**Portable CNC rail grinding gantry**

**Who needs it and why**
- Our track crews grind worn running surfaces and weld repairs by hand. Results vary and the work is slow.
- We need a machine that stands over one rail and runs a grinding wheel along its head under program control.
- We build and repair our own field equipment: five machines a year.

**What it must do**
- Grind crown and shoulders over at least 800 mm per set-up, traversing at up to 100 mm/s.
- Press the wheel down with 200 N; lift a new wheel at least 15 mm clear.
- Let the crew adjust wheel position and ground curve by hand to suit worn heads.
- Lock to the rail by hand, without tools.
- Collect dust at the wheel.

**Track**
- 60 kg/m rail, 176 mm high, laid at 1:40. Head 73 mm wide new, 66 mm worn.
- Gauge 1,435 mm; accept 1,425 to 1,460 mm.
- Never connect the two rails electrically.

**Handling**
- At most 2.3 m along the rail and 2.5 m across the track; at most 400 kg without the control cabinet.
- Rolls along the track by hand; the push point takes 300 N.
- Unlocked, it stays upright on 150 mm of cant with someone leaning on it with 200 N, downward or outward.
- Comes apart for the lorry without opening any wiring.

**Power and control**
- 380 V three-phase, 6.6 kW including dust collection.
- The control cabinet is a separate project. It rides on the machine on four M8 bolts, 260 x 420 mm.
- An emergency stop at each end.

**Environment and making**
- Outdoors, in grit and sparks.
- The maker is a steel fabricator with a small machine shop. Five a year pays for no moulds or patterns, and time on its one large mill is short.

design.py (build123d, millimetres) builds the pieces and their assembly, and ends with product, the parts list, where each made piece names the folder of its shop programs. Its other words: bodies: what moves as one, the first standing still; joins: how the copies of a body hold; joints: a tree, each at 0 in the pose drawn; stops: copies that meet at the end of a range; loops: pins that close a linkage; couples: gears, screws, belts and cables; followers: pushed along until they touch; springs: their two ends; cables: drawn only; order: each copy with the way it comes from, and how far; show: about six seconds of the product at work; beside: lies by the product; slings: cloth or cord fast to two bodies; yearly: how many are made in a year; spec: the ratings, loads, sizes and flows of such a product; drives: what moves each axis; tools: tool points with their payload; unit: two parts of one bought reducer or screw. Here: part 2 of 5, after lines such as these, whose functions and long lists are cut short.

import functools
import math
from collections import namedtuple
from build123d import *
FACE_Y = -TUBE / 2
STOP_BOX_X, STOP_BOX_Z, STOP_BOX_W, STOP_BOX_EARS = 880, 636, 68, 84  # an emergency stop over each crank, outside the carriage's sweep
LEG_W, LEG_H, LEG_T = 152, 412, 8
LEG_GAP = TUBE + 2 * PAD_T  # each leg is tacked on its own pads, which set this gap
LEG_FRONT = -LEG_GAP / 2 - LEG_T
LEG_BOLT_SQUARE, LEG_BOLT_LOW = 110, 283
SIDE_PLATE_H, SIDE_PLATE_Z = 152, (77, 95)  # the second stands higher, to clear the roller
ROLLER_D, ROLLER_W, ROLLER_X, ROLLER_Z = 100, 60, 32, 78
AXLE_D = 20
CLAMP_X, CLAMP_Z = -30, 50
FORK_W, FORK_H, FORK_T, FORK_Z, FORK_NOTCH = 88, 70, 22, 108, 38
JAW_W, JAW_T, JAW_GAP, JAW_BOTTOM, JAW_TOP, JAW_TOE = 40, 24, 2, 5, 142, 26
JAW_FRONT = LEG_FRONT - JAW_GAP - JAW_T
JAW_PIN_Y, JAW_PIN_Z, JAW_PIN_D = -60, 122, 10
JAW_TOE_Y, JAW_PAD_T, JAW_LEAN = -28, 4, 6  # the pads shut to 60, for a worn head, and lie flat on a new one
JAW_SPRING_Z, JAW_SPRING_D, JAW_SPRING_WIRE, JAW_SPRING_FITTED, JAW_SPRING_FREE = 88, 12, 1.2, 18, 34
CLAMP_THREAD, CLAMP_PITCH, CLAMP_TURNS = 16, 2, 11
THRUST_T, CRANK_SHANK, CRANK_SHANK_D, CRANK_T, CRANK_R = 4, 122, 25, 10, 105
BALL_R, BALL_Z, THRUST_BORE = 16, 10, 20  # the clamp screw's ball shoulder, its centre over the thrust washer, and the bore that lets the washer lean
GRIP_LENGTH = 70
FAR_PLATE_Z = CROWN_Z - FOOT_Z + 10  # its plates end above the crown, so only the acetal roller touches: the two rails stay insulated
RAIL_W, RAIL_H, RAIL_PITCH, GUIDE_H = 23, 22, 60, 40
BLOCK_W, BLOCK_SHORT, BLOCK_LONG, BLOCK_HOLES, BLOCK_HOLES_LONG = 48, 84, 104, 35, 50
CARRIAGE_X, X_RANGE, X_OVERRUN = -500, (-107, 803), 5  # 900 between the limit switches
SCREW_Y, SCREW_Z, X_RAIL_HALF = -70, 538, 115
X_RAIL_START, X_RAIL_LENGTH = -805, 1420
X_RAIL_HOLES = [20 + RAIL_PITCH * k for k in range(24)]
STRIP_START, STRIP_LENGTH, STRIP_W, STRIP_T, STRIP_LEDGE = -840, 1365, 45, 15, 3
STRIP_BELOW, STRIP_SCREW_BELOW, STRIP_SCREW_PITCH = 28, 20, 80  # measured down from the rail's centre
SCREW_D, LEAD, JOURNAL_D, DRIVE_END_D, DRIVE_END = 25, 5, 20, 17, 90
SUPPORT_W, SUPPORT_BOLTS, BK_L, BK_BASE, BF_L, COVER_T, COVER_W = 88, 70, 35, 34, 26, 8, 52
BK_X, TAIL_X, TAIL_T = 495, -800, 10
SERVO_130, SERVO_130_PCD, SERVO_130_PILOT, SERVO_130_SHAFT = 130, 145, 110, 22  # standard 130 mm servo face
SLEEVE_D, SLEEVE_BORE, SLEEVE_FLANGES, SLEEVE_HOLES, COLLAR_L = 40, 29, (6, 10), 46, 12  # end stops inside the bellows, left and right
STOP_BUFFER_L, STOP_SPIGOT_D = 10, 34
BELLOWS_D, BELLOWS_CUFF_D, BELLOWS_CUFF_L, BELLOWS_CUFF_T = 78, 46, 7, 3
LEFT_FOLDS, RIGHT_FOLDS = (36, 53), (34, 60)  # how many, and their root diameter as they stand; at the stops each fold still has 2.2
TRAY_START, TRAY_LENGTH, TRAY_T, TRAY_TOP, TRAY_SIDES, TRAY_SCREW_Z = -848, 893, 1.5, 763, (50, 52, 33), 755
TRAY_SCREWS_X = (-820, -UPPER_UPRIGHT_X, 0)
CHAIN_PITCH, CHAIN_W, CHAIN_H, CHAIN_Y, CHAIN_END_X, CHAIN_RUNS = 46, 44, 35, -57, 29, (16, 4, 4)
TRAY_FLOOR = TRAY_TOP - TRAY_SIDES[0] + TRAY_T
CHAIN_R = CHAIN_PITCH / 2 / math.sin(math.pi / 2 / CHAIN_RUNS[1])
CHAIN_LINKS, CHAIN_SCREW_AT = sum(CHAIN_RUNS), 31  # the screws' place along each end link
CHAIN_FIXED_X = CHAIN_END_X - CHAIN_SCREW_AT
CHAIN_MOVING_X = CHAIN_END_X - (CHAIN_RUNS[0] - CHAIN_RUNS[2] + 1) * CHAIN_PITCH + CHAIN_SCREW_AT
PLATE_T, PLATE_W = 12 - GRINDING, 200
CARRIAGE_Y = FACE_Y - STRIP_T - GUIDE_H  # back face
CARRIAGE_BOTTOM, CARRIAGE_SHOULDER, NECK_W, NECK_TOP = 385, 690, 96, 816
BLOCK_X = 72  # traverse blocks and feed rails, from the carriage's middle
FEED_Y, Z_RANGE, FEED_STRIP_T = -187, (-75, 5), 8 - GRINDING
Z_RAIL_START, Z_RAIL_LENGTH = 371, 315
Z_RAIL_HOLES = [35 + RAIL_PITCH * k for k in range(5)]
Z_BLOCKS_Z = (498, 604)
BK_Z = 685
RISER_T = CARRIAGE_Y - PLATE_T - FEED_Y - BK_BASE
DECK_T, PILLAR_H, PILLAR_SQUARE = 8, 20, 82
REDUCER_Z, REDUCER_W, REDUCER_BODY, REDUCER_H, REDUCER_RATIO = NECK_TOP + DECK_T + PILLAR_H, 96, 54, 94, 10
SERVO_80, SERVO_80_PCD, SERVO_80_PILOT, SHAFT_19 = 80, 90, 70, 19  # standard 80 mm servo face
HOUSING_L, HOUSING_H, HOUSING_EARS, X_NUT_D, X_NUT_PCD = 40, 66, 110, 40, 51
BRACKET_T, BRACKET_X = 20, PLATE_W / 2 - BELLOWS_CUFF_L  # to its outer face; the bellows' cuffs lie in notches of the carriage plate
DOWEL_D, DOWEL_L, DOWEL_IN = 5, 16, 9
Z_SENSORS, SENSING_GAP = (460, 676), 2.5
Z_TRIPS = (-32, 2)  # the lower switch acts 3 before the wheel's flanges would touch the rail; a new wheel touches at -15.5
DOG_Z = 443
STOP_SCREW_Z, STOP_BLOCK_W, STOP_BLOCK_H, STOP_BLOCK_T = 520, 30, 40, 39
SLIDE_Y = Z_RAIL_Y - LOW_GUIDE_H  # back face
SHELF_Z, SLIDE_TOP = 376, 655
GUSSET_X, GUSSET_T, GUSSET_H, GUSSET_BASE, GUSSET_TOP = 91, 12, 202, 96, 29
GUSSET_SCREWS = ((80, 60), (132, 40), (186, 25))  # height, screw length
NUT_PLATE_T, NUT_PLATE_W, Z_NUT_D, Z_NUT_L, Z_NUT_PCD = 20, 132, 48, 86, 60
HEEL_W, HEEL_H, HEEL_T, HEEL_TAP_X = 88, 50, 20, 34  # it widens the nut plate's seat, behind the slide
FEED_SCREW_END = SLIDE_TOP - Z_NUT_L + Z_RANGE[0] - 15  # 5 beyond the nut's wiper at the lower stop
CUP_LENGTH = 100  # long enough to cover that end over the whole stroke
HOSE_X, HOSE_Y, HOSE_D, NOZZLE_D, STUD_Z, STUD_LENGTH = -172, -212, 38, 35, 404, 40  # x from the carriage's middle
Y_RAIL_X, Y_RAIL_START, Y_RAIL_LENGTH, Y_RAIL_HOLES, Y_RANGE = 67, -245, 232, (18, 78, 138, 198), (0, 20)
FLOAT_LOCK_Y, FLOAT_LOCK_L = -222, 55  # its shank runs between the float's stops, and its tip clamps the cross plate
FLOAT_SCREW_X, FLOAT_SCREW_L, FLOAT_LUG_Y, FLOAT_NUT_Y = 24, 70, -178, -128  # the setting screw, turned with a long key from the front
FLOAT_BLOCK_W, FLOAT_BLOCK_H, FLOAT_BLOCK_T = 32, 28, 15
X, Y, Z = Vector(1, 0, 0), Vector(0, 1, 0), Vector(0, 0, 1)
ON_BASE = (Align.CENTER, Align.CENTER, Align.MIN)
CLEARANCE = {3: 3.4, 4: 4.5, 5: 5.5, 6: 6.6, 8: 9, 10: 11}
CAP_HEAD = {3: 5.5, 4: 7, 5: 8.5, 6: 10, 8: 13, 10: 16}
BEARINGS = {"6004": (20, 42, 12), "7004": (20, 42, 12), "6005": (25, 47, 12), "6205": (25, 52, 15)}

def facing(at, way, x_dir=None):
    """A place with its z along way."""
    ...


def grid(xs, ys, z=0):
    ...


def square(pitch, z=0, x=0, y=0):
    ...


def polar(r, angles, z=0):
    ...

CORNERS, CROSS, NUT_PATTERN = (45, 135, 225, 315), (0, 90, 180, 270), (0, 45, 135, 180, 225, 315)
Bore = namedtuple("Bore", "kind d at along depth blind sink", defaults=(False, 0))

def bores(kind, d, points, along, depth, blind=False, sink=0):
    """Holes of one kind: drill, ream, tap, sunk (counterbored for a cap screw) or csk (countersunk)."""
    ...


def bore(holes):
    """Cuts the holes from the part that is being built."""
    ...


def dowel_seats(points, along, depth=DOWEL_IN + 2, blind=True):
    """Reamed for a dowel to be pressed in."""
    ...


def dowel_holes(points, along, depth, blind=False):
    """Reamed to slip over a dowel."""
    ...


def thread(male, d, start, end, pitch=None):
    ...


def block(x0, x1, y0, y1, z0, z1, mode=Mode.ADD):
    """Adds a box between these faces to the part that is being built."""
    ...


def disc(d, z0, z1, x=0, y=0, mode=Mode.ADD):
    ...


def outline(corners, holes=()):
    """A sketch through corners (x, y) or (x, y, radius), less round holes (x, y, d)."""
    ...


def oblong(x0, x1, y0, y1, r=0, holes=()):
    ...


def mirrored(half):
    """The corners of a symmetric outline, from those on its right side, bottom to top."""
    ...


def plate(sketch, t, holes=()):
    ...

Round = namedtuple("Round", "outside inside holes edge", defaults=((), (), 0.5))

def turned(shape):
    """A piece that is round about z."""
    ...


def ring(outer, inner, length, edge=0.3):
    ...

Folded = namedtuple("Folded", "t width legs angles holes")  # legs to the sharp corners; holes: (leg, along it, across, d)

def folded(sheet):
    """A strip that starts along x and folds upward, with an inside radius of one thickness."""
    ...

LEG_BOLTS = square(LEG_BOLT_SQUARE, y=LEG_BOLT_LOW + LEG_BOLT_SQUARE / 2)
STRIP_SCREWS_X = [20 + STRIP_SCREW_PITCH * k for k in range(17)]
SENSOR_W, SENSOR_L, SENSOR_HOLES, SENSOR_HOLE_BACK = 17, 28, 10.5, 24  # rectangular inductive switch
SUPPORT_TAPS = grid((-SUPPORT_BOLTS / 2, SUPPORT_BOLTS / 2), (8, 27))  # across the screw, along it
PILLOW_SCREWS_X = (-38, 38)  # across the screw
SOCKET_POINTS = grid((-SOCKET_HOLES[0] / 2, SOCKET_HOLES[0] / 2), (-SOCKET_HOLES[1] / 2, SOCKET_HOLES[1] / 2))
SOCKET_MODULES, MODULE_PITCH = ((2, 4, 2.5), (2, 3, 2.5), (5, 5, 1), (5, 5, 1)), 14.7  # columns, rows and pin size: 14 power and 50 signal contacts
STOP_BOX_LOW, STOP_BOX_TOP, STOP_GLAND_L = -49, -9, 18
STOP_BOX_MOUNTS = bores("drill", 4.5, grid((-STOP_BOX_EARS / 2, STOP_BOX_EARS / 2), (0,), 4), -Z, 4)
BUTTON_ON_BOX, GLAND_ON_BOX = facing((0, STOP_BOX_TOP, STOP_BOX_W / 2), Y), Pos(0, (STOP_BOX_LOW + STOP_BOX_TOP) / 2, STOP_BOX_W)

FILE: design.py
def make_main_socket():
    """It has the pins, so that the cabinet's live lead has the sockets."""
    with BuildPart() as part:
        extrude(oblong(-57, 57, -22, 22, 4, [(x, y, CLEARANCE[4]) for x, y, _ in SOCKET_POINTS]), 4)
        extrude(oblong(-46, 46, -21, 21, 4), 29)
        block(-42, 42, -17, 17, 10, 29, Mode.SUBTRACT)
        block(-40, 40, -15, 15, -16, 12)
        for k, (columns, rows, d) in enumerate(SOCKET_MODULES):
            with Locations((MODULE_PITCH * (k - 1.5), 0, 12)):
                with GridLocations(12 / columns, 28 / rows, columns, rows):
                    Cylinder(d / 2, 10, align=ON_BASE)
    return part.part


def make_stop_box():
    """It hangs on two ears, with the button on top and a gland at the back."""
    w = STOP_BOX_W / 2
    with BuildPart() as part:
        extrude(facing((0, STOP_BOX_LOW, w), Y) * oblong(-w, w, -w, w, 6), STOP_BOX_TOP - STOP_BOX_LOW, dir=Y)
        extrude(oblong(-STOP_BOX_EARS / 2 - 7, STOP_BOX_EARS / 2 + 7, STOP_BOX_TOP - 16, 8, 4), 4)
        add(GLAND_ON_BOX * turned(Round([(19, -1, 6), (15, 6, STOP_GLAND_L)], edge=1)))
        bore(STOP_BOX_MOUNTS)
    return part.part


def make_stop_button():
    return turned(Round([(29, 0, 8), (22, 8, 14), (40, 14, 27)], edge=2))


# ================================================================ legs
AXLE_FLANGE_T, AXLE_SCREW_R = 4, 17
LEG_COMMON = bores("ream", AXLE_D, [(ROLLER_X, ROLLER_Z, LEG_T)], -Z, LEG_T)
FORK_SCREWS = grid((CLAMP_X - 31, CLAMP_X + 31), (FORK_Z + FORK_H - 11,))
FORK_DOWEL = (CLAMP_X, FORK_Z + FORK_H - 13)
NUT_SEAT_D = 24
FRONT_LEG_HOLES = (LEG_COMMON + bores("drill", CLAMP_THREAD + 0.5, [(CLAMP_X, CLAMP_Z, LEG_T)], -Z, LEG_T) + bores("ream", 5.98, [(*FORK_DOWEL, LEG_T)], -Z, LEG_T)
                   + bores("tap", 6, [(x, y, LEG_T) for x, y, _ in FORK_SCREWS], -Z, LEG_T))
PAD_Z, PAD_SCREW_X = (JAW_BOTTOM + JAW_TOE) / 2, 11
FAR_LEG_HOLES = LEG_COMMON + bores("tap", 5, [(ROLLER_X, ROLLER_Z + AXLE_SCREW_R, LEG_T)], -Z, LEG_T)
REAR_LEG_HOLES = (FAR_LEG_HOLES + bores("ream", NUT_SEAT_D, [(CLAMP_X, CLAMP_Z, LEG_T)], -Z, LEG_T)
                  + bores("tap", 4, grid((CLAMP_X - PAD_SCREW_X, CLAMP_X + PAD_SCREW_X), (PAD_Z,), LEG_T), -Z, LEG_T))
FORK_HOLES = (bores("drill", 6.6, [(x - CLAMP_X, y - FORK_Z, FORK_T) for x, y, _ in FORK_SCREWS], -Z, FORK_T)
              + bores("ream", 6.02, [(0, FORK_DOWEL[1] - FORK_Z, FORK_T)], -Z, FORK_T)
              + bores("ream", JAW_PIN_D - 0.02, [(-FORK_W / 2, JAW_PIN_Z - FORK_Z, LEG_FRONT - JAW_PIN_Y)], X, FORK_W))
JAW_SLOT = (17, 24, CLAMP_Z - 2)  # width, length, height of its middle: the screw passes while the jaw swings, and the thrust washer bears all round
SPRING_POCKET = Bore("drill", JAW_SPRING_D + 1, Vector(LEG_FRONT - JAW_GAP, JAW_SPRING_Z, JAW_W / 2), -X, JAW_SPRING_FITTED - JAW_GAP)
JAW_HOLES = bores("ream", JAW_PIN_D + 0.03, [(JAW_PIN_Y, JAW_PIN_Z, JAW_W)], -Z, JAW_W)
TOE_TAPS = bores("tap", 4, [(JAW_TOE_Y, PAD_Z, JAW_W / 2 + s * PAD_SCREW_X) for s in (-1, 1)], -X.rotate(Axis.Z, JAW_LEAN), 9, blind=True)
JAW_PAD_HOLES = bores("csk", 4, grid((-PAD_SCREW_X, PAD_SCREW_X), (0,), JAW_PAD_T), -Z, JAW_PAD_T)
CLAMP_NUT_BODY, CLAMP_NUT_FLANGE = 25, 5  # it sits in the rear plate, so that the screw ties that plate to the jaw
CLAMP_NUT_L = CLAMP_NUT_BODY + CLAMP_NUT_FLANGE
CLAMP_NUT = Round([(NUT_SEAT_D - 2, 0, CLAMP_NUT_BODY - LEG_T), (NUT_SEAT_D + 0.05, CLAMP_NUT_BODY - LEG_T, CLAMP_NUT_BODY), (30, CLAMP_NUT_BODY, CLAMP_NUT_L)], [(CLAMP_THREAD, 0, CLAMP_NUT_L)])
CLAMP_REACH = THRUST_T - JAW_FRONT - LEG_FRONT + CLAMP_NUT_FLANGE + CLAMP_PITCH * CLAMP_TURNS  # from the shoulder
CLAMP_THREAD_END = CLAMP_REACH - 60
KEEPER_TAP = bores("tap", 8, [(0, 0, -CLAMP_REACH)], Z, 13, blind=True)  # its end washer stops the travel
CLAMP_SCREW = Round([(CLAMP_THREAD, -CLAMP_REACH, -CLAMP_THREAD_END), (13, -CLAMP_THREAD_END, 5 - CLAMP_THREAD_END), (CLAMP_THREAD, 5 - CLAMP_THREAD_END, 0),
                     (CRANK_SHANK_D, 0, CRANK_SHANK), (15.8, CRANK_SHANK, CRANK_SHANK + 8)], holes=KEEPER_TAP, edge=1)
END_WASHER_T = 5
END_WASHER = ring(28, 8.5, END_WASHER_T, 0.5)
THRUST_WASHER = ring(28, THRUST_BORE, THRUST_T)
CRANK_HOLES = bores("tap", 8, grid((-CRANK_R, CRANK_R), (0,), CRANK_T), -Z, CRANK_T)
GRIP = Round([(22, 0, GRIP_LENGTH)], [(8.4, 0, GRIP_LENGTH - 9), (13.6, GRIP_LENGTH - 9, GRIP_LENGTH)], edge=2)
ROLLER = Round([(ROLLER_D, 0, ROLLER_W)], [(41.9, 0, 12), (36, 12, ROLLER_W - 12), (41.9, ROLLER_W - 12, ROLLER_W)], edge=1)
AXLE_SCREW = bores("drill", 5.5, [(0, AXLE_SCREW_R, -AXLE_FLANGE_T)], Z, AXLE_FLANGE_T)
ROLLER_AXLE = Round([(46, -AXLE_FLANGE_T, 0), (AXLE_D - 0.03, 0, -2 * LEG_FRONT - 2)], holes=AXLE_SCREW)
ROLLER_SPACER = ring(26, AXLE_D + 0.3, (LEG_GAP - ROLLER_W) / 2)


def leg_plate_holes():
    jack = [(0, y - 5, 8) for y in (LEG_BOLT_LOW, LEG_BOLT_LOW + LEG_BOLT_SQUARE)]
    return [(x, y, 11) for x, y, _ in LEG_BOLTS] + jack


def front_leg_plate_outline():
    w, a, b, h = LEG_W / 2, CLAMP_X - JAW_W / 2 - 1, CLAMP_X + JAW_W / 2 + 1, JAW_TOE + 4
    return outline([(-w, 0), (a, 0), (a, h, 2), (b, h, 2), (b, 0), (w, 0), (w, LEG_H, 2), (-w, LEG_H, 2)], leg_plate_holes())


def make_front_leg_plate():
    return plate(front_leg_plate_outline(), LEG_T, FRONT_LEG_HOLES)


def rear_leg_plate_outline():
    return outline(mirrored([(LEG_W / 2, 0), (LEG_W / 2, LEG_H, 2)]), leg_plate_holes())


def make_rear_leg_plate():
    return plate(rear_leg_plate_outline(), LEG_T, REAR_LEG_HOLES)


def far_leg_plate_outline():
    return oblong(-LEG_W / 2, LEG_W / 2, FAR_PLATE_Z, LEG_H, 2, leg_plate_holes())


def make_far_leg_plate():
    return plate(far_leg_plate_outline(), LEG_T, FAR_LEG_HOLES)


def side_plate_outline():
    return oblong(LEG_FRONT + 2, -LEG_FRONT - 2, 0, SIDE_PLATE_H, 2)


def make_side_plate():
    return plate(side_plate_outline(), LEG_T)


def roller_side_plate_outline():
    with BuildSketch() as sketch:
        add(side_plate_outline())
        add(oblong(-ROLLER_W / 2 - 3, ROLLER_W / 2 + 3, -10, 12, 3), mode=Mode.SUBTRACT)  # room for the roller
    return sketch.sketch


def make_roller_side_plate():
    return plate(roller_side_plate_outline(), LEG_T)


def fork_outline():
    n = JAW_W / 2 + 0.3
    return outline(mirrored([(n, FORK_NOTCH, 4.2), (n, 0), (FORK_W / 2, 0), (FORK_W / 2, FORK_H)]))


def make_fork():
    return plate(fork_outline(), FORK_T, FORK_HOLES)


def jaw_outline():
    back, lean = LEG_FRONT - JAW_GAP, (JAW_TOE - PAD_Z) * math.tan(math.radians(JAW_LEAN))
    return outline([(JAW_FRONT, JAW_BOTTOM, 2), (JAW_TOE_Y + lean, JAW_BOTTOM), (JAW_TOE_Y - lean, JAW_TOE), (back, JAW_TOE, 8.5), (back, JAW_PIN_Z), (back - 6, JAW_TOP - 2),
                    (JAW_FRONT, JAW_TOP - 2)])


def make_jaw():
    with BuildPart() as part:
        extrude(jaw_outline(), JAW_W)
        with BuildSketch(Plane.YZ.offset(JAW_FRONT)):
            with Locations((JAW_SLOT[2], JAW_W / 2)):
                SlotOverall(JAW_SLOT[1], JAW_SLOT[0])
        extrude(amount=JAW_T, mode=Mode.SUBTRACT)
        bore([SPRING_POCKET, *JAW_HOLES, *TOE_TAPS])
    return part.part


def jaw_pad_outline():
    return oblong(-JAW_W / 2, JAW_W / 2, JAW_BOTTOM - PAD_Z, JAW_TOE - PAD_Z, 2)


def make_jaw_pad():
    return plate(jaw_pad_outline(), JAW_PAD_T, JAW_PAD_HOLES)


def make_jaw_spring():
    # its coils are drawn as a plain sleeve
    return turned(ring(JAW_SPRING_D, JAW_SPRING_D - 2 * JAW_SPRING_WIRE, JAW_SPRING_FITTED, 0))


def make_clamp_nut():
    return turned(CLAMP_NUT)


def make_clamp_screw():
    """Its shoulder is a ball, so the leaning jaw does not bear on one edge of it."""
    with BuildPart() as part:
        with Locations((0, 0, BALL_Z)):
            Sphere(BALL_R)
        disc(CRANK_SHANK_D, -THRUST_T, BALL_Z, mode=Mode.INTERSECT)
        add(turned(CLAMP_SCREW))
    return part.part


def make_thrust_washer():
    """Its cup takes the clamp screw's ball, and its back lies flat on the jaw."""
    with BuildPart() as part:
        add(turned(THRUST_WASHER))
        with Locations((0, 0, THRUST_T + BALL_Z)):
            Sphere(BALL_R, mode=Mode.SUBTRACT)
    return part.part


def make_end_washer():
    return turned(END_WASHER)


def crank_bar_outline():
    with BuildSketch() as sketch:
        Polygon((-CRANK_R, -12), (0, -18), (CRANK_R, -12), (CRANK_R, 12), (0, 18), (-CRANK_R, 12), align=None)
        with Locations((-CRANK_R, 0), (CRANK_R, 0)):
            Circle(12)
        Circle(8, mode=Mode.SUBTRACT)
    return sketch.sketch


def make_crank_bar():
    return plate(crank_bar_outline(), CRANK_T, CRANK_HOLES)


def make_grip():
    return turned(GRIP)


def make_roller():
    return turned(ROLLER)


def make_roller_axle():
    return turned(ROLLER_AXLE)


def make_roller_spacer():
    return turned(ROLLER_SPACER)


# ================================================================ guides, screws and supports
def rail_section(h, play=0.0):
    w = RAIL_W / 2 + play
    return outline(mirrored([(w, 0), (w, h - 15 + play), (w - 3, h - 12 + play), (w - 3, h - 9 - play), (w, h - 6 - play), (w, h - 2 + play), (w - 2, h + play)]))


def rail_holes(positions, h=RAIL_H):
    return bores("sunk", 6, grid(positions, (0,), h), -Z, h, sink=9)


def guide_rail(length, positions, h=RAIL_H):
    with BuildPart() as part:
        extrude(Plane.YZ * rail_section(h), length, dir=X)
        with BuildPart(mode=Mode.INTERSECT) as lead_in:
            block(0, length, -RAIL_W / 2, RAIL_W / 2, -5, h)
            chamfer(lead_in.edges().filter_by(Axis.X, reverse=True), 1)
        bore(rail_holes(positions, h))
    return part.part


def block_holes(along, top=GUIDE_H):
    return bores("tap", 6, grid((-along / 2, along / 2), (-BLOCK_HOLES / 2, BLOCK_HOLES / 2), top), -Z, 8.5)


def guide_block(length, along, top=GUIDE_H, rail=RAIL_H):
    """The steel body between two end caps with scrapers; the grease nipple points to -x."""
    with BuildPart() as part:
        block(13 - length / 2, length / 2 - 13, -BLOCK_W / 2, BLOCK_W / 2, 5.5, top)
        block(-length / 2, length / 2, 0.5 - BLOCK_W / 2, BLOCK_W / 2 - 0.5, 6, top - 1)
        add(facing((-length / 2, 0, (top + rail) / 2 - 1), -X) * turned(Round([(9, -1, 4), (5, 4, 7), (6.5, 7, 11)], edge=1)))
        extrude(Plane.YZ * rail_section(rail, 0.05), length, both=True, mode=Mode.SUBTRACT)
        bore(block_holes(along, top))
    return part.part


def block_pattern(centres, along_x, along_y, z):
    return [p for x, y, _ in centres for p in grid((x - along_x / 2, x + along_x / 2), (y - along_y / 2, y + along_y / 2), z)]


X_RAIL_SCREWED = [x for x in X_RAIL_HOLES if X_RAIL_START + x < STRIP_START + STRIP_LENGTH]
STRIP_SCREWS = bores("sunk", 5, grid(STRIP_SCREWS_X, (-STRIP_SCREW_BELOW,), STRIP_T + STRIP_LEDGE), -Z, STRIP_T + STRIP_LEDGE, sink=6)
STRIP_TAPS = bores("tap", 6, [(X_RAIL_START + x - STRIP_START, 0, STRIP_T) for x in X_RAIL_SCREWED], -Z, STRIP_T)


def make_guide_strip():
    with BuildPart() as part:
        block(0, STRIP_LENGTH, -STRIP_BELOW, STRIP_W - STRIP_BELOW, 0, STRIP_T)
        block(0, STRIP_LENGTH, -STRIP_BELOW, -RAIL_W / 2, STRIP_T, STRIP_T + STRIP_LEDGE)  # the rail's reference shoulder
        bore(STRIP_SCREWS + STRIP_TAPS)
    return part.part


BK_SHOULDER, SPACER_L, COVER_SPIGOT = 9, 11, 2  # BK20 and BF20 take bearings of 20 x 42 x 12
_, BK_BORE, BK_BEARING_W = BEARINGS["7004"]
SCREW_SHOULDER, LOCKNUT_AT = BK_SHOULDER - SPACER_L, BK_L - COVER_SPIGOT + SPACER_L
FIXED_END = [(JOURNAL_D, SCREW_SHOULDER, LOCKNUT_AT + 12), (DRIVE_END_D, LOCKNUT_AT + 12, DRIVE_END)]
LOCKNUT_THREAD = [thread(True, JOURNAL_D, LOCKNUT_AT - 1, LOCKNUT_AT + 12, 1)]
TAIL_BEARING_X = TAIL_X - TAIL_T - 16
BK_BOLTS = bores("sunk", 6, [(across, 16, along) for across, along, _ in SUPPORT_TAPS], -Y, 16 + BK_BASE, sink=5.5)
COVER_HOLES = 42
BK_TAPS = bores("tap", 4, square(COVER_HOLES, BK_L), -Z, 9)
COVER_SCREWS = bores("sunk", 4, square(COVER_HOLES, COVER_T), -Z, COVER_T, sink=4.5)
BF_BOLTS = bores("drill", 6.6, grid((-SUPPORT_BOLTS / 2, SUPPORT_BOLTS / 2), (0, -22)), Z, BF_L)
X_NUT_HOLES = bores("drill", 6.6, polar(X_NUT_PCD / 2, NUT_PATTERN, 10), -Z, 10)
Z_NUT_HOLES = bores("drill", 6.6, polar(Z_NUT_PCD / 2, NUT_PATTERN, -11), Z, 11)
CUP_TAPS = [h for s in (-1, 1) for h in bores("tap", 3, [(20 * s, 0, -Z_NUT_L - 5)], X * -s, 6)]


def make_traverse_screw():
    tail = TAIL_BEARING_X - BK_X
    return turned(Round([(JOURNAL_D, tail - 5, tail - 1.3), (19, tail - 1.3, tail), (JOURNAL_D, tail, tail + BK_BEARING_W), (SCREW_D, tail + BK_BEARING_W, SCREW_SHOULDER),
                         *FIXED_END], edge=0.2))


def make_feed_screw():
    return turned(Round([(SCREW_D, FEED_SCREW_END - BK_Z, SCREW_SHOULDER), *FIXED_END], edge=0.2))


def make_traverse_nut():
    with BuildPart() as part:
        disc(62, 0, 10)
        block(-31, 31, -24, 24, 0, 10, Mode.INTERSECT)
        disc(X_NUT_D - 0.03, -41, 0)
        disc(SCREW_D + 0.1, -41, 10, mode=Mode.SUBTRACT)
        bore(X_NUT_HOLES)
    return part.part


def make_feed_nut():
    """A preloaded double nut, with the seam between its halves and the seats for its ball deflectors."""
    with BuildPart() as part:
        disc(72, -11, 0)
        block(-36, 36, -29, 29, -11, 0, Mode.INTERSECT)
        add(turned(Round([(40, -Z_NUT_L - 10, -Z_NUT_L), (Z_NUT_D, -Z_NUT_L, -51), (Z_NUT_D - 1, -51, -50), (Z_NUT_D, -50, -10)])))
        disc(SCREW_D + 0.1, -Z_NUT_L - 10, 0, mode=Mode.SUBTRACT)
        bore(Z_NUT_HOLES + CUP_TAPS + DEFLECTOR_SEATS)
    return part.part


DEFLECTOR_SEATS = [h for a, z in ((255, -38), (255, -68), (165, -72)) for h in bores("drill", 9, polar(Z_NUT_D / 2, [a], z), -X.rotate(Axis.Z, a), 5)]


def make_deflector():
    return turned(Round([(9.04, -5, -0.2)], edge=0.3))


def support_section():
    w = SUPPORT_W / 2
    return outline(mirrored([(w, -BK_BASE), (w, 16), (28, 16), (28, 26)]))


def make_fixed_support():
    with BuildPart() as part:
        extrude(support_section(), BK_L)
        disc(36, 0, BK_SHOULDER, mode=Mode.SUBTRACT)
        disc(BK_BORE, BK_SHOULDER, BK_L, mode=Mode.SUBTRACT)
        bore(BK_BOLTS + BK_TAPS)
    return part.part


def make_support_cover():
    with BuildPart() as part:
        extrude(oblong(-COVER_W / 2, COVER_W / 2, -COVER_W / 2, COVER_W / 2, 3), COVER_T)
        disc(BK_BORE - 0.1, -COVER_SPIGOT, 0)
        disc(36, -COVER_SPIGOT, COVER_T, mode=Mode.SUBTRACT)
        bore(COVER_SCREWS)
    return part.part


def make_support_spacer():
    return turned(ring(27, JOURNAL_D + 0.05, SPACER_L))


def make_tail_support():
    with BuildPart() as part:
        extrude(support_section(), BF_L)
        disc(BK_BORE, 0, BF_L, mode=Mode.SUBTRACT)
        bore(BF_BOLTS + bores("drill", 12, [(s * SUPPORT_BOLTS / 2, 16, BF_L / 2) for s in (-1, 1)], -Y, 9))
    return part.part


def disc_coupling(d, neck, length, bore_d, middle):
    """Two clamp hubs with disc packs between them; the screw enters at z = 0."""
    a = neck + (length - neck) * 0.36
    b = length - a + neck
    steps = [(36, 0, neck)] * bool(neck) + [(d, neck, a), (d - 8, a, a + 2), (d, a + 2, b - 2), (d - 8, b - 2, b), (d, b, length)]
    return turned(Round(steps, [(DRIVE_END_D, 0, middle), (bore_d, middle, length)], edge=0.8))


def make_traverse_coupling():
    return disc_coupling(68, 0, 66, SERVO_130_SHAFT, 30)


def make_feed_coupling():
    return disc_coupling(52, 20, 68, SHAFT_19, 33)


# ================================================================ traverse
SERVO_130_FLANGE = 12
SERVO_130_HOLES = bores("drill", 9, polar(SERVO_130_PCD / 2, CORNERS, SERVO_130_FLANGE), -Z, SERVO_130_FLANGE)
ELBOWS_Z, ELBOW_FACE, ELBOW_REACH, ELBOW_DROP = (92, 133), -98, 62, 56
PLUG_THREAD = thread(False, 28, 0, 14, 1.5)
SLEEVE_SCREWS = bores("drill", 5.5, square(SLEEVE_HOLES, SLEEVE_FLANGES[0]), -Z, SLEEVE_FLANGES[0])
PILLOW_SCREWS = bores("drill", 5.5, grid(PILLOW_SCREWS_X, (16,), SLEEVE_FLANGES[1] / 2), -Y, 16 + BK_BASE)
BRACKET_GAPS = (CARRIAGE_X - BRACKET_X - TAIL_X, BK_X - CARRIAGE_X - BRACKET_X)  # from each bracket to the face that its sleeve stands on
STOP_SEATS = [gap - abs(end) - COLLAR_L - STOP_BUFFER_L for gap, end in zip(BRACKET_GAPS, X_RANGE)]
STOP_SLEEVE, SUPPORT_SLEEVE = (Round([(blank, 0, flange), (BELLOWS_CUFF_D, flange, flange + BELLOWS_CUFF_L), (SLEEVE_D, flange + BELLOWS_CUFF_L, seat), (STOP_SPIGOT_D, seat, seat + 4)],
                                     [(SLEEVE_BORE, 0, seat + 4)]) for blank, flange, seat in zip((80, 113), SLEEVE_FLANGES, STOP_SEATS))
BELLOWS_COLLAR = Round([(BELLOWS_CUFF_D, 0, BELLOWS_CUFF_L), (SLEEVE_D, BELLOWS_CUFF_L, COLLAR_L)], [(SLEEVE_BORE, 0, COLLAR_L)])


def make_traverse_motor():
    """130 mm servo: flange, finned case with waisted corners, encoder cover and plug block; the shaft points to -z."""
    w = SERVO_130 / 2
    with BuildPart() as part:
        extrude(oblong(-w, w, -w, w, 8), SERVO_130_FLANGE)
        with BuildSketch(Plane.XY.offset(SERVO_130_FLANGE)):
            Rectangle(SERVO_130, SERVO_130)
            with GridLocations(SERVO_130, SERVO_130, 2, 2):
                Rectangle(54, 54, mode=Mode.SUBTRACT)
            with PolarLocations(w, 4):
                with GridLocations(1, 7, 1, 11):
                    Rectangle(8, 3, mode=Mode.SUBTRACT)
        extrude(amount=98)
        extrude(Plane.XY.offset(110) * oblong(4 - w, w - 4, 4 - w, w - 4, 22), 38)
        block(ELBOW_FACE, 8 - w, -27, 27, 68, 154)
        disc(SERVO_130_PILOT, -5, 0)
        disc(30.1, -5, 135, mode=Mode.SUBTRACT)
        disc(71, 20, 105, mode=Mode.SUBTRACT)
        for z in ELBOWS_Z:
            add(facing((ELBOW_FACE, 0, z), -X) * turned(Round([(28, -1, 14)], edge=0)))
        bore(SERVO_130_HOLES)
    return part.part


def make_traverse_rotor():
    return turned(Round([(SERVO_130_SHAFT, -53, -5), (30, -5, 20.5), (70, 20.5, 104.5), (30, 104.5, 134)]))


def make_elbow_plug():
    """A military elbow plug: coupling nut along z, cable clamp and boot toward -y."""
    r = 22
    with BuildPart() as part:
        with BuildLine(Plane.YZ) as path:
            FilletPolyline((0, 15), (0, ELBOW_REACH), (-ELBOW_DROP + 14, ELBOW_REACH), radius=r)
        with BuildSketch(Plane.XY.offset(15)):
            Circle(15)
        sweep(path=path.line)
        add(turned(Round([(37, 0, 19), (32, 19, 27)], [(28, 0, 14.5), (0, 14.5, 27)], edge=1)))
        add(facing((0, 22 - ELBOW_DROP, ELBOW_REACH), -Y) * turned(Round([(35, 0, 11), (29, 11, 15), (36, 15, 22), (18, 22, 60)], edge=1)))
    return part.part


def sleeve_flange_outline():
    w = SLEEVE_HOLES / 2 + 6
    return oblong(-w, w, -w, w, 6)


def pillow_outline():
    """It is screwed to the support's pad, and backs onto the support."""
    w = SUPPORT_W / 2
    return outline(mirrored([(w, -BK_BASE), (w, 16), (28, 16, 4.2), (28, 26)]))


def flanged_sleeve(shape, flange, holes):
    with BuildPart() as part:
        add(turned(shape))
        extrude(flange, shape.outside[-1][2], dir=Z, mode=Mode.INTERSECT)
        bore(holes)
    return part.part


def make_stop_sleeve():
    return flanged_sleeve(STOP_SLEEVE, sleeve_flange_outline(), SLEEVE_SCREWS)


def make_support_sleeve():
    return flanged_sleeve(SUPPORT_SLEEVE, pillow_outline(), PILLOW_SCREWS)


def make_stop_buffer():
    return turned(ring(SLEEVE_D, STOP_SPIGOT_D - 1, STOP_BUFFER_L))


def make_bellows_collar():
    return turned(BELLOWS_COLLAR)


def bellows(length, folds, root):
    """It wraps round the screw and closes along a seam; its cuffs are banded to the collar and the stop sleeve."""
    cuff, skin, r = BELLOWS_CUFF_L, 2.4, BELLOWS_CUFF_D / 2
    pitch = (length - 2 * cuff) / folds
    fold = ((0.3, BELLOWS_D / 2 - 2.5), (0.5, BELLOWS_D / 2), (0.7, BELLOWS_D / 2 - 2.5), (1, root / 2))
    crests = [(root / 2, cuff), *((d, cuff + (k + f) * pitch) for k in range(folds) for f, d in fold)]
    neck = [(r, cuff - 1), (r, 0), (r + BELLOWS_CUFF_T, 0), (r + BELLOWS_CUFF_T, cuff - 2)]
    with BuildPart() as part:
        with BuildSketch(Plane.XZ):
            Polygon(*neck, *crests, *((d, length - z) for d, z in reversed(neck)), *((d - skin, z) for d, z in reversed(crests)), align=None)
        revolve(axis=Axis.Z)
    return part.part


def make_cuff_band():
    """Its crimping ear lies on the +x side."""
    r = BELLOWS_CUFF_D / 2 + BELLOWS_CUFF_T
    with BuildPart() as part:
        disc(2 * r + 1.2, 0.3, 4.9)
        block(r, r + 3.5, -4, 4, 0.3, 4.9)
        disc(2 * r, 0, 6, mode=Mode.SUBTRACT)
    return part.part


def make_left_bellows():
    return bellows(BRACKET_GAPS[0] - SLEEVE_FLANGES[0], *LEFT_FOLDS)


def make_right_bellows():
    return bellows(BRACKET_GAPS[1] - SLEEVE_FLANGES[1], *RIGHT_FOLDS)


TRAY_X = TRAY_START + TRAY_LENGTH / 2
CHAIN_SCREWS_Y = (-8, 8)
TRAY = Folded(TRAY_T, TRAY_LENGTH, TRAY_SIDES, (90, 90), [(0, TRAY_TOP - TRAY_SCREW_Z, x - TRAY_X, 5.5) for x in TRAY_SCREWS_X]
              + [(1, FACE_Y - CHAIN_Y + y, CHAIN_FIXED_X - TRAY_X, 4.5) for y in CHAIN_SCREWS_Y])
CHAIN_FOOT = TRAY_FLOOR + CHAIN_H / 2 + 2 * CHAIN_R - NECK_TOP - DECK_T  # from the upper run's middle down to the deck
FIXED_END_TAPS = bores("tap", 4, grid((CHAIN_SCREW_AT,), CHAIN_SCREWS_Y, -CHAIN_H / 2), Z, 9)
MOVING_END_TAPS = bores("tap", 4, grid((CHAIN_SCREW_AT,), CHAIN_SCREWS_Y, CHAIN_FOOT), -Z, 10)


def make_tray():
    return folded(TRAY)

def chain_pins(rolled=0):
    """The drag chain's pins from its fixed end, once its bend has rolled so far along the tray."""
    straight, arc = CHAIN_RUNS[0] * CHAIN_PITCH - rolled, math.pi * CHAIN_R

    def on_track(s):
        turn = min(max(s - straight, 0), arc) / CHAIN_R
        return Vector(CHAIN_END_X - min(s, straight) - CHAIN_R * math.sin(turn) + max(s - straight - arc, 0), CHAIN_Y, TRAY_FLOOR + CHAIN_H / 2 + CHAIN_R * (1 - math.cos(turn)))

    along = [0]
    for _ in range(CHAIN_LINKS):
        s = along[-1] + CHAIN_PITCH
        for _ in range(8):
            s += CHAIN_PITCH - (on_track(s) - on_track(along[-1])).length
        along.append(s)
    return [on_track(s) for s in along]


@functools.cache
def make_chain_link():
    """Inner plates with pins at x = 0, outer plates with eyes a pitch on, and two cross bars; it folds toward +z only."""
    r, w, p = CHAIN_H / 2 - 0.1, CHAIN_W / 2, CHAIN_PITCH
    with BuildPart() as part:
        for near, far, horn, y0, y1 in ((0, p, p - 13, w - 4.5, w - 2.3), (p, 0, 13, w - 2.1, w)):
            with BuildSketch(Plane.XZ.offset(y0)):
                Polygon((near, -r), (far, -r), (far, 0), (horn, 0), (horn, r), (near, r), align=None)
                with Locations((near, 0)):
                    Circle(r)
                with Locations((far, 0)):
                    Circle(r + 0.3, mode=Mode.SUBTRACT)
            extrude(amount=y1 - y0)
        block(p / 2 - 5, p / 2 + 5, -w, 4.5 - w, -r, r)
        with Locations((0, 2.2 - w, 0)):
            Cylinder(6, 4, rotation=(90, 0, 0))
        with Locations((p, 0, 0)):
            Cylinder(6.15, CHAIN_W, rotation=(90, 0, 0), mode=Mode.SUBTRACT)
        mirror(about=Plane.XZ)
        for s in (-1, 1):
            block(p / 2 - 10, p / 2 + 10, 4.5 - w, w - 4.5, s * r, s * (r - 3.5))
    return part.part


def chain_end(taps, inner):
    """A link with a foot for two screws."""
    with BuildPart() as part:
        add(make_chain_link())
        block(CHAIN_SCREW_AT - 10, CHAIN_SCREW_AT + 7, 4.5 - CHAIN_W / 2, CHAIN_W / 2 - 4.5, taps[0].at.Z, inner)
        bore(taps)
    return part.part


def make_chain_fixed_end():
    return chain_end(FIXED_END_TAPS, 9 - CHAIN_H / 2)


def make_chain_moving_end():
    return chain_end(MOVING_END_TAPS, CHAIN_H / 2 - 3)


SENSOR_SCREWS = bores("drill", 3.4, grid((-SENSOR_HOLES / 2, SENSOR_HOLES / 2), (SENSOR_HOLE_BACK,), SENSOR_W), -Z, SENSOR_W)


def make_limit_switch():
    """It senses toward -y."""
    return plate(oblong(-SENSOR_W / 2, SENSOR_W / 2, 0, SENSOR_L, 1), SENSOR_W, SENSOR_SCREWS)


# ================================================================ carriage; its plate's origin lies on the traverse screw's height
X_BLOCKS = grid((-BLOCK_X, BLOCK_X), (-X_RAIL_HALF, X_RAIL_HALF))
RISER_H, DECK_SCREWS_X, EAR_Z, BRACKET_SCREWS_Z = 50, (-34, 0, 34), 45, (-39, -23, 23, 39)
DECK_DOWELS_X, RISER_DOWELS_X = (-17, 17), (-30, 30)
STOP_BLOCK_Z = STOP_SCREW_Z + Z_RANGE[0] - CAP_HEAD[8] / 2  # its top
RISER_BOLTS = bores("sunk", 8, grid((-15, 15), (11, RISER_H - 11), RISER_T), -Z, RISER_T, sink=12)
STOP_BLOCK_SCREWS = bores("sunk", 8, grid((0,), (-11, 11 - STOP_BLOCK_H), STOP_BLOCK_T), -Z, STOP_BLOCK_T, sink=10)
X_BLOCK_SCREWS = bores("sunk", 6, block_pattern(X_BLOCKS, BLOCK_HOLES, BLOCK_HOLES, PLATE_T), -Z, PLATE_T, sink=6.5)
HOUSING_SCREWS = bores("sunk", 6, grid((-10, 10), (-EAR_Z, EAR_Z), PLATE_T), -Z, PLATE_T, sink=6.5)
BRACKET_SCREWS = bores("sunk", 6, grid([s * (BRACKET_X - BRACKET_T / 2) for s in (-1, 1)], BRACKET_SCREWS_Z, PLATE_T), -Z, PLATE_T, sink=6.5)
CARRIAGE_DOWELS = (dowel_seats(grid(RISER_DOWELS_X, (BK_Z + RISER_H / 2 - SCREW_Z,), PLATE_T), -Z, PLATE_T, blind=False)
                   + dowel_seats(grid(DECK_DOWELS_X, (NECK_TOP - SCREW_Z,), PLATE_T / 2), -Y))
CARRIAGE_HOLES = (X_BLOCK_SCREWS + HOUSING_SCREWS + BRACKET_SCREWS + CARRIAGE_DOWELS
                  + bores("tap", 6, grid((-BLOCK_X, BLOCK_X), [Z_RAIL_START + z - SCREW_Z for z in Z_RAIL_HOLES], PLATE_T), -Z, PLATE_T)
                  + bores("tap", 8, [(h.at.X, z + h.at.Y - SCREW_Z, PLATE_T) for z, holes in ((BK_Z, RISER_BOLTS), (STOP_BLOCK_Z, STOP_BLOCK_SCREWS)) for h in holes], -Z, PLATE_T)
                  + bores("tap", 6, grid(DECK_SCREWS_X, (NECK_TOP - SCREW_Z,), PLATE_T / 2), -Y, 14, blind=True)
                  + bores("tap", 3, [(-PLATE_W / 2, z + s * SENSOR_HOLES / 2 - SCREW_Z, PLATE_T / 2) for z in Z_SENSORS for s in (-1, 1)], X, 9, blind=True))
HOUSING_SEAT = SCREW_Y - CARRIAGE_Y
HOUSING_HOLES = (bores("tap", 6, polar(X_NUT_PCD / 2, NUT_PATTERN, HOUSING_L), -Z, 12, blind=True)
                 + bores("tap", 6, [(x, HOUSING_SEAT, HOUSING_L / 2 + z) for x in (-EAR_Z, EAR_Z) for z in (-10, 10)], -Y, 14))
BRACKET_TAPS = bores("tap", 6, grid((-HOUSING_SEAT,), BRACKET_SCREWS_Z, BRACKET_T / 2), X, 13, blind=True)
BUFFER_Y, BUFFER_H = -143, BK_Z - SLIDE_TOP - NUT_PLATE_T - Z_RANGE[1]
RISER_DOWELS = dowel_holes(grid(RISER_DOWELS_X, (RISER_H / 2,)), Z, DOWEL_IN, blind=True)
RISER_HOLES = (RISER_BOLTS + bores("tap", 6, [(across, along, RISER_T) for across, along, _ in SUPPORT_TAPS], -Z, 13, blind=True)
               + bores("tap", 4, [(0, 0, CARRIAGE_Y - PLATE_T - BUFFER_Y)], Y, 10, blind=True)
               + bores("drill", 11, grid((-HEEL_TAP_X, HEEL_TAP_X), (0,), CARRIAGE_Y - PLATE_T - SLIDE_Y - HEEL_T / 2), Y, RISER_H))  # the key's way to the heel's screws
DECK_SCREWS = bores("drill", 6.6, grid(DECK_SCREWS_X, (CARRIAGE_Y - PLATE_T / 2 - FEED_Y,), DECK_T), -Z, DECK_T)
DECK_DOWELS = dowel_holes(grid(DECK_DOWELS_X, (CARRIAGE_Y - PLATE_T / 2 - FEED_Y,), DECK_T), -Z, DECK_T)
DECK_BORE, REDUCER_PILOT = 58, 78
PILOT_RING = Round([(DECK_BORE + 0.06, 2 - DECK_T, 0), (84, 0, 12)], [(52, 2 - DECK_T, 5), (REDUCER_PILOT + 0.03, 5, 12)])  # it centres the reducer on the deck
PILLAR_SCREWS = bores("drill", 6.6, square(PILLAR_SQUARE), Z, DECK_T)
DECK_CHAIN_SCREWS = bores("drill", 4.5, [(CHAIN_MOVING_X - CARRIAGE_X, CHAIN_Y + y - FEED_Y, 0) for y in CHAIN_SCREWS_Y], Z, DECK_T)
PILLAR = Round([(12, 0, PILLAR_H)], [(6, 0, PILLAR_H)])
TIE_REACH, TIE_W, TIE_Z = 12, 4, 20
REDUCER_BOLTS = bores("drill", 6.6, square(PILLAR_SQUARE, REDUCER_BODY), -Z, REDUCER_BODY)
REDUCER_TAPS = bores("tap", 5, polar(SERVO_80_PCD / 2, CORNERS, REDUCER_H), -Z, 10)
SERVO_80_HOLES = bores("drill", 5.5, polar(SERVO_80_PCD / 2, CORNERS, 8), -Z, 8)
SERVO_80_L, ENCODER_CAP_L = 100, 22


def carriage_plate_outline(stock=0):
    """stock: left on the deck's seat, to be milled."""
    w, shoulder, notch = PLATE_W / 2, CARRIAGE_SHOULDER - SCREW_Z, BELLOWS_CUFF_D / 2 + BELLOWS_CUFF_T
    with BuildSketch() as sketch:
        add(outline(mirrored([(w, CARRIAGE_BOTTOM - SCREW_Z, 2), (w, -notch), (BRACKET_X, -notch, 2), (BRACKET_X, notch, 2), (w, notch), (w, shoulder, 2),
                              (NECK_W / 2, shoulder, 10), (NECK_W / 2, NECK_TOP - SCREW_Z + stock)])))
        add(oblong(-25, 41, -HOUSING_H / 2 - 2, HOUSING_H / 2 + 2, 3), mode=Mode.SUBTRACT)  # room for the ball nut
    return sketch.sketch


def make_carriage_plate():
    return plate(carriage_plate_outline(), PLATE_T, CARRIAGE_HOLES)


def feed_strip_outline():
    return oblong(CARRIAGE_BOTTOM - Z_RAIL_START, Z_RAIL_LENGTH, -14, 14, 2, [(x, 0, 7) for x in Z_RAIL_HOLES])


def make_feed_strip():
    return plate(feed_strip_outline(), FEED_STRIP_T)


def nut_housing_outline():
    """x runs up the carriage, y toward the operator."""
    h, ears = HOUSING_H / 2, HOUSING_EARS / 2
    half = [(h - 6, -26), (h, -20), (h, HOUSING_SEAT - 14, 8.5), (ears, HOUSING_SEAT - 14), (ears, HOUSING_SEAT), (h, HOUSING_SEAT), (h, 26)]
    return outline(mirrored(half), [(0, 0, X_NUT_D)])


def make_nut_housing():
    return plate(nut_housing_outline(), HOUSING_L, HOUSING_HOLES)


def bellows_bracket_outline():
    """A block on the carriage's back that straddles the screw and takes the end stop's blow; its lower tongue passes the traverse's switches."""
    back, tip = FACE_Y - SENSING_GAP - SCREW_Y, DOG_Z - SCREW_Z
    with BuildSketch() as sketch:
        add(outline([(-HOUSING_SEAT, -48), (24, -48, 4), (24, tip, 2), (back, tip, 2), (back, 47, 4), (-HOUSING_SEAT, 47)]))
        with Locations((-HOUSING_SEAT, 0)):
            SlotCenterToCenter(2 * HOUSING_SEAT, SLEEVE_BORE, mode=Mode.SUBTRACT)
    return sketch.sketch


def make_bellows_bracket():
    return plate(bellows_bracket_outline(), BRACKET_T, BRACKET_TAPS)


def riser_outline():
    return oblong(-SUPPORT_W / 2, SUPPORT_W / 2, 0, RISER_H)


def make_riser():
    return plate(riser_outline(), RISER_T, RISER_HOLES + RISER_DOWELS)


def make_buffer():
    return turned(Round([(15, -BUFFER_H, 0), (4, 0, 8)]))


def deck_outline():
    w = NECK_W / 2 + 1
    return oblong(-w, w, -w, CHAIN_Y + CHAIN_W / 2 - FEED_Y, 6, [(0, 0, DECK_BORE)])


def make_deck():
    return plate(deck_outline(), DECK_T, DECK_SCREWS + DECK_DOWELS + PILLAR_SCREWS + DECK_CHAIN_SCREWS)


def make_pilot_ring():
    return turned(PILOT_RING)


def make_pillar():
    return turned(PILLAR)


def make_cable_tie():
    """It binds leads to a pillar; they pass on its +x side."""
    d = PILLAR.outside[0][0]
    with BuildPart() as part:
        with BuildSketch():
            with Locations((TIE_REACH / 2, 0)):
                SlotCenterToCenter(TIE_REACH, d + 2)
                SlotCenterToCenter(TIE_REACH, d, mode=Mode.SUBTRACT)
            with Locations((TIE_REACH + d / 2 + 3, 0)):
                Rectangle(5.5, 7)
        extrude(amount=TIE_W)
    return part.part


def stop_block_outline():
    return oblong(-STOP_BLOCK_W / 2, STOP_BLOCK_W / 2, -STOP_BLOCK_H, 0)


def make_stop_block():
    return plate(stop_block_outline(), STOP_BLOCK_T, STOP_BLOCK_SCREWS)


def make_reducer():
    w, flange = REDUCER_W / 2, REDUCER_H - 10
    with BuildPart() as part:
        extrude(oblong(-w, w, -w, w, 7), 37)
        extrude(Plane.XY.offset(37) * oblong(0.6 - w, w - 0.6, 0.6 - w, w - 0.6, 7), 0.8)
        extrude(Plane.XY.offset(37.8) * oblong(-w, w, -w, w, 7), REDUCER_BODY - 37.8)
        add(turned(Round([(REDUCER_PILOT, -14, -7), (84, -7, 0.5)])))
        disc(68, REDUCER_BODY, flange)
        block(-9, 9, -39, 0, REDUCER_BODY, flange)  # boss over the input clamp's screw
        extrude(Plane.XY.offset(flange) * oblong(-SERVO_80 / 2, SERVO_80 / 2, -SERVO_80 / 2, SERVO_80 / 2, 10), 10)
        for d, z0, z1 in ((30.1, -14, 8), (66, 8, 44), (34.1, 44, REDUCER_H), (SERVO_80_PILOT + 0.05, REDUCER_H - 4, REDUCER_H)):
            disc(d, z0, z1, mode=Mode.SUBTRACT)
        bore(REDUCER_BOLTS + REDUCER_TAPS + bores("drill", 7, [(0, -39, flange - 6)], Y, 5))
    return part.part


def make_reducer_output():
    return turned(Round([(SHAFT_19, -60, -15), (30, -15, 8.3), (64, 8.3, 42)]))


def make_reducer_input():
    return turned(Round([(34, 42.5, REDUCER_H - 6)], [(0, 42.5, 57), (SHAFT_19, 57, REDUCER_H - 6)]))


def servo_80_section():
    """Square, with its corners hollowed for the flange screws."""
    with BuildSketch() as sketch:
        Rectangle(SERVO_80 - 2, SERVO_80 - 2)
        with GridLocations(SERVO_80 + 8, SERVO_80 + 8, 2, 2):
            RectangleRounded(38, 38, 10, mode=Mode.SUBTRACT)
        fillet([v for v in sketch.vertices() if max(abs(v.X), abs(v.Y)) > SERVO_80 / 2 - 1.1], 3)
    return sketch.sketch


def make_feed_motor():
    with BuildPart() as part:
        extrude(oblong(-SERVO_80 / 2, SERVO_80 / 2, -SERVO_80 / 2, SERVO_80 / 2, 8), 8)
        extrude(servo_80_section(), SERVO_80_L)
        disc(SERVO_80_PILOT, -3, 0)
        disc(25.1, -3, SERVO_80_L, mode=Mode.SUBTRACT)
        disc(45, 12, 72, mode=Mode.SUBTRACT)
        bore(SERVO_80_HOLES)
    return part.part


def make_feed_rotor():
    return turned(Round([(SHAFT_19, -35, -3), (25, -3, 12.5), (44, 12.5, 71.5), (25, 71.5, SERVO_80_L - 1)]))


def make_encoder_cap():
    """The feed motor's black end, with the sockets for encoder, power and brake down its side."""
    w = SERVO_80 / 2 - 1
    with BuildPart() as part:
        extrude(servo_80_section(), ENCODER_CAP_L)
        chamfer(part.edges().group_by(Axis.Z)[-1], 1.5)
        block(w, w + 5, -22, 22, -62, 14)
        block(w, w + 16, -20, 20, -8, 10)
        block(w, w + 20, -22, 22, -52, -24)
    return part.part


# ================================================================ slide; its back plate's origin lies on the shelf
SLIDE_H, SLIDE_FRONT = SLIDE_TOP - SHELF_Z, SLIDE_Y - PLATE_T
BACK_EDGE_X, NUT_PLATE_SCREW_X, GUSSET_FOOT_SCREWS = (-88, -30, 30, 88), 56, (24, 79)
SHELF_DOWELS_X = (-59, 59)
FLAG_H, FLAG_SCREW_AT, FLAG_SCREW_DROPS = 76, 7, (-14, -4)
FLAGS_Z = (Z_SENSORS[0] - Z_TRIPS[0] + FLAG_H / 2, Z_SENSORS[1] - Z_TRIPS[1] - FLAG_H / 2)
FLAG_Y, Z_SENSOR_Y = SLIDE_Y - PLATE_T / 2 - FLAG_SCREW_AT, CARRIAGE_Y - PLATE_T / 2 - SENSOR_HOLE_BACK
HEEL_SCREWS = bores("sunk", 10, grid((-18, 18), (-28,)), Z, HEEL_T, sink=10.5)
HEEL_TAPS = bores("tap", 6, grid((-HEEL_TAP_X, HEEL_TAP_X), (0,), HEEL_T / 2), -Y, 13, blind=True)
Z_BLOCK_SCREWS = bores("sunk", 6, block_pattern(grid((-BLOCK_X, BLOCK_X), [z - SHELF_Z for z in Z_BLOCKS_Z]), BLOCK_HOLES, BLOCK_HOLES_LONG, PLATE_T), -Z, PLATE_T, sink=6.5)
STOP_SCREW_TAP = bores("tap", 8, [(0, STOP_SCREW_Z - SHELF_Z, 0)], Z, PLATE_T)
SLIDE_DOWELS = dowel_seats(grid(SHELF_DOWELS_X, (0,), PLATE_T / 2), Y)
SLIDE_BACK_HOLES = (Z_BLOCK_SCREWS + STOP_SCREW_TAP + SLIDE_DOWELS + bores("tap", 5, grid((-GUSSET_X, GUSSET_X), [z for z, _ in GUSSET_SCREWS], PLATE_T), -Z, PLATE_T)
                    + bores("tap", 6, grid(BACK_EDGE_X, (0,), PLATE_T / 2), Y, 17, blind=True)
                    + bores("tap", 6, grid((-NUT_PLATE_SCREW_X, NUT_PLATE_SCREW_X), (SLIDE_H,), PLATE_T / 2), -Y, 13, blind=True)
                    + bores("tap", 10, [(h.at.X, SLIDE_H + h.at.Y, 0) for h in HEEL_SCREWS], Z, PLATE_T)
                    + bores("tap", 3, [(-PLATE_W / 2, z - drop - SHELF_Z, PLATE_T / 2) for z in FLAGS_Z for drop in FLAG_SCREW_DROPS], X, 8, blind=True))
Y_RAIL_SCREWED = [y for k, y in enumerate(Y_RAIL_HOLES) if k != 2]  # the third lies under the feed rail's window
SHELF_BACK_SCREWS = bores("sunk", 6, grid(BACK_EDGE_X, (SLIDE_Y - PLATE_T / 2,)), Z, PLATE_T, sink=6.5)
SHELF_GUSSET_SCREWS = bores("sunk", 6, grid((-GUSSET_X, GUSSET_X), [SLIDE_FRONT - y for y in GUSSET_FOOT_SCREWS]), Z, PLATE_T, sink=6.5)
FLOAT_LOCK_TAP = bores("tap", 8, [(0, FLOAT_LOCK_Y, PLATE_T)], -Z, PLATE_T)
FLOAT_BLOCK_SCREWS_X = (-10, 10)
FLOAT_NUT_TAPS = bores("tap", 5, grid([FLOAT_SCREW_X + x for x in FLOAT_BLOCK_SCREWS_X], (FLOAT_NUT_Y + FLOAT_BLOCK_T / 2,)), Z, PLATE_T)
SHELF_HOLES = (SHELF_BACK_SCREWS + SHELF_GUSSET_SCREWS + FLOAT_LOCK_TAP + FLOAT_NUT_TAPS + dowel_holes(grid(SHELF_DOWELS_X, (SLIDE_Y - PLATE_T / 2,), PLATE_T), -Z, PLATE_T)
               + bores("tap", 6, grid((-Y_RAIL_X, Y_RAIL_X), [Y_RAIL_START + y for y in Y_RAIL_SCREWED]), Z, PLATE_T))
GUSSET_MOUTH = GUSSET_BASE - 20
GUSSET_BACK_SCREWS = [h for z, length in GUSSET_SCREWS for h in bores("sunk", 5, [(-GUSSET_MOUTH, z, GUSSET_T / 2)], X, GUSSET_MOUTH, sink=GUSSET_MOUTH + 9 - length)]
GUSSET_SIDE_TAPS = grid((-9, -24), (160,), GUSSET_T)
GUSSET_HOLES = (GUSSET_BACK_SCREWS + bores("tap", 6, grid([-y for y in GUSSET_FOOT_SCREWS], (0,), GUSSET_T / 2), Y, 13, blind=True)
                + bores("tap", 4, GUSSET_SIDE_TAPS, -Z, GUSSET_T) + bores("tap", 8, [(HOSE_Y - SLIDE_FRONT, STUD_Z - SHELF_Z, GUSSET_T)], -Z, GUSSET_T))
NUT_PLATE_SCREWS = bores("sunk", 6, grid((-NUT_PLATE_SCREW_X, NUT_PLATE_SCREW_X), (SLIDE_Y - PLATE_T / 2 - FEED_Y,), NUT_PLATE_T)
                         + grid((-HEEL_TAP_X, HEEL_TAP_X), (SLIDE_Y + HEEL_T / 2 - FEED_Y,), NUT_PLATE_T), -Z, NUT_PLATE_T, sink=6.5)
NUT_PLATE_HOLES = NUT_PLATE_SCREWS + bores("tap", 6, polar(Z_NUT_PCD / 2, NUT_PATTERN, NUT_PLATE_T), -Z, NUT_PLATE_T)
CUP_SCREWS = [h for s in (-1, 1) for h in bores("drill", 3.4, [(22.5 * s, 0, CUP_LENGTH - 5)], X * -s, 4)]
SCREW_CUP = Round([(45, 0, CUP_LENGTH)], [(0, 0, 3), (40.1, 3, CUP_LENGTH)], CUP_SCREWS)
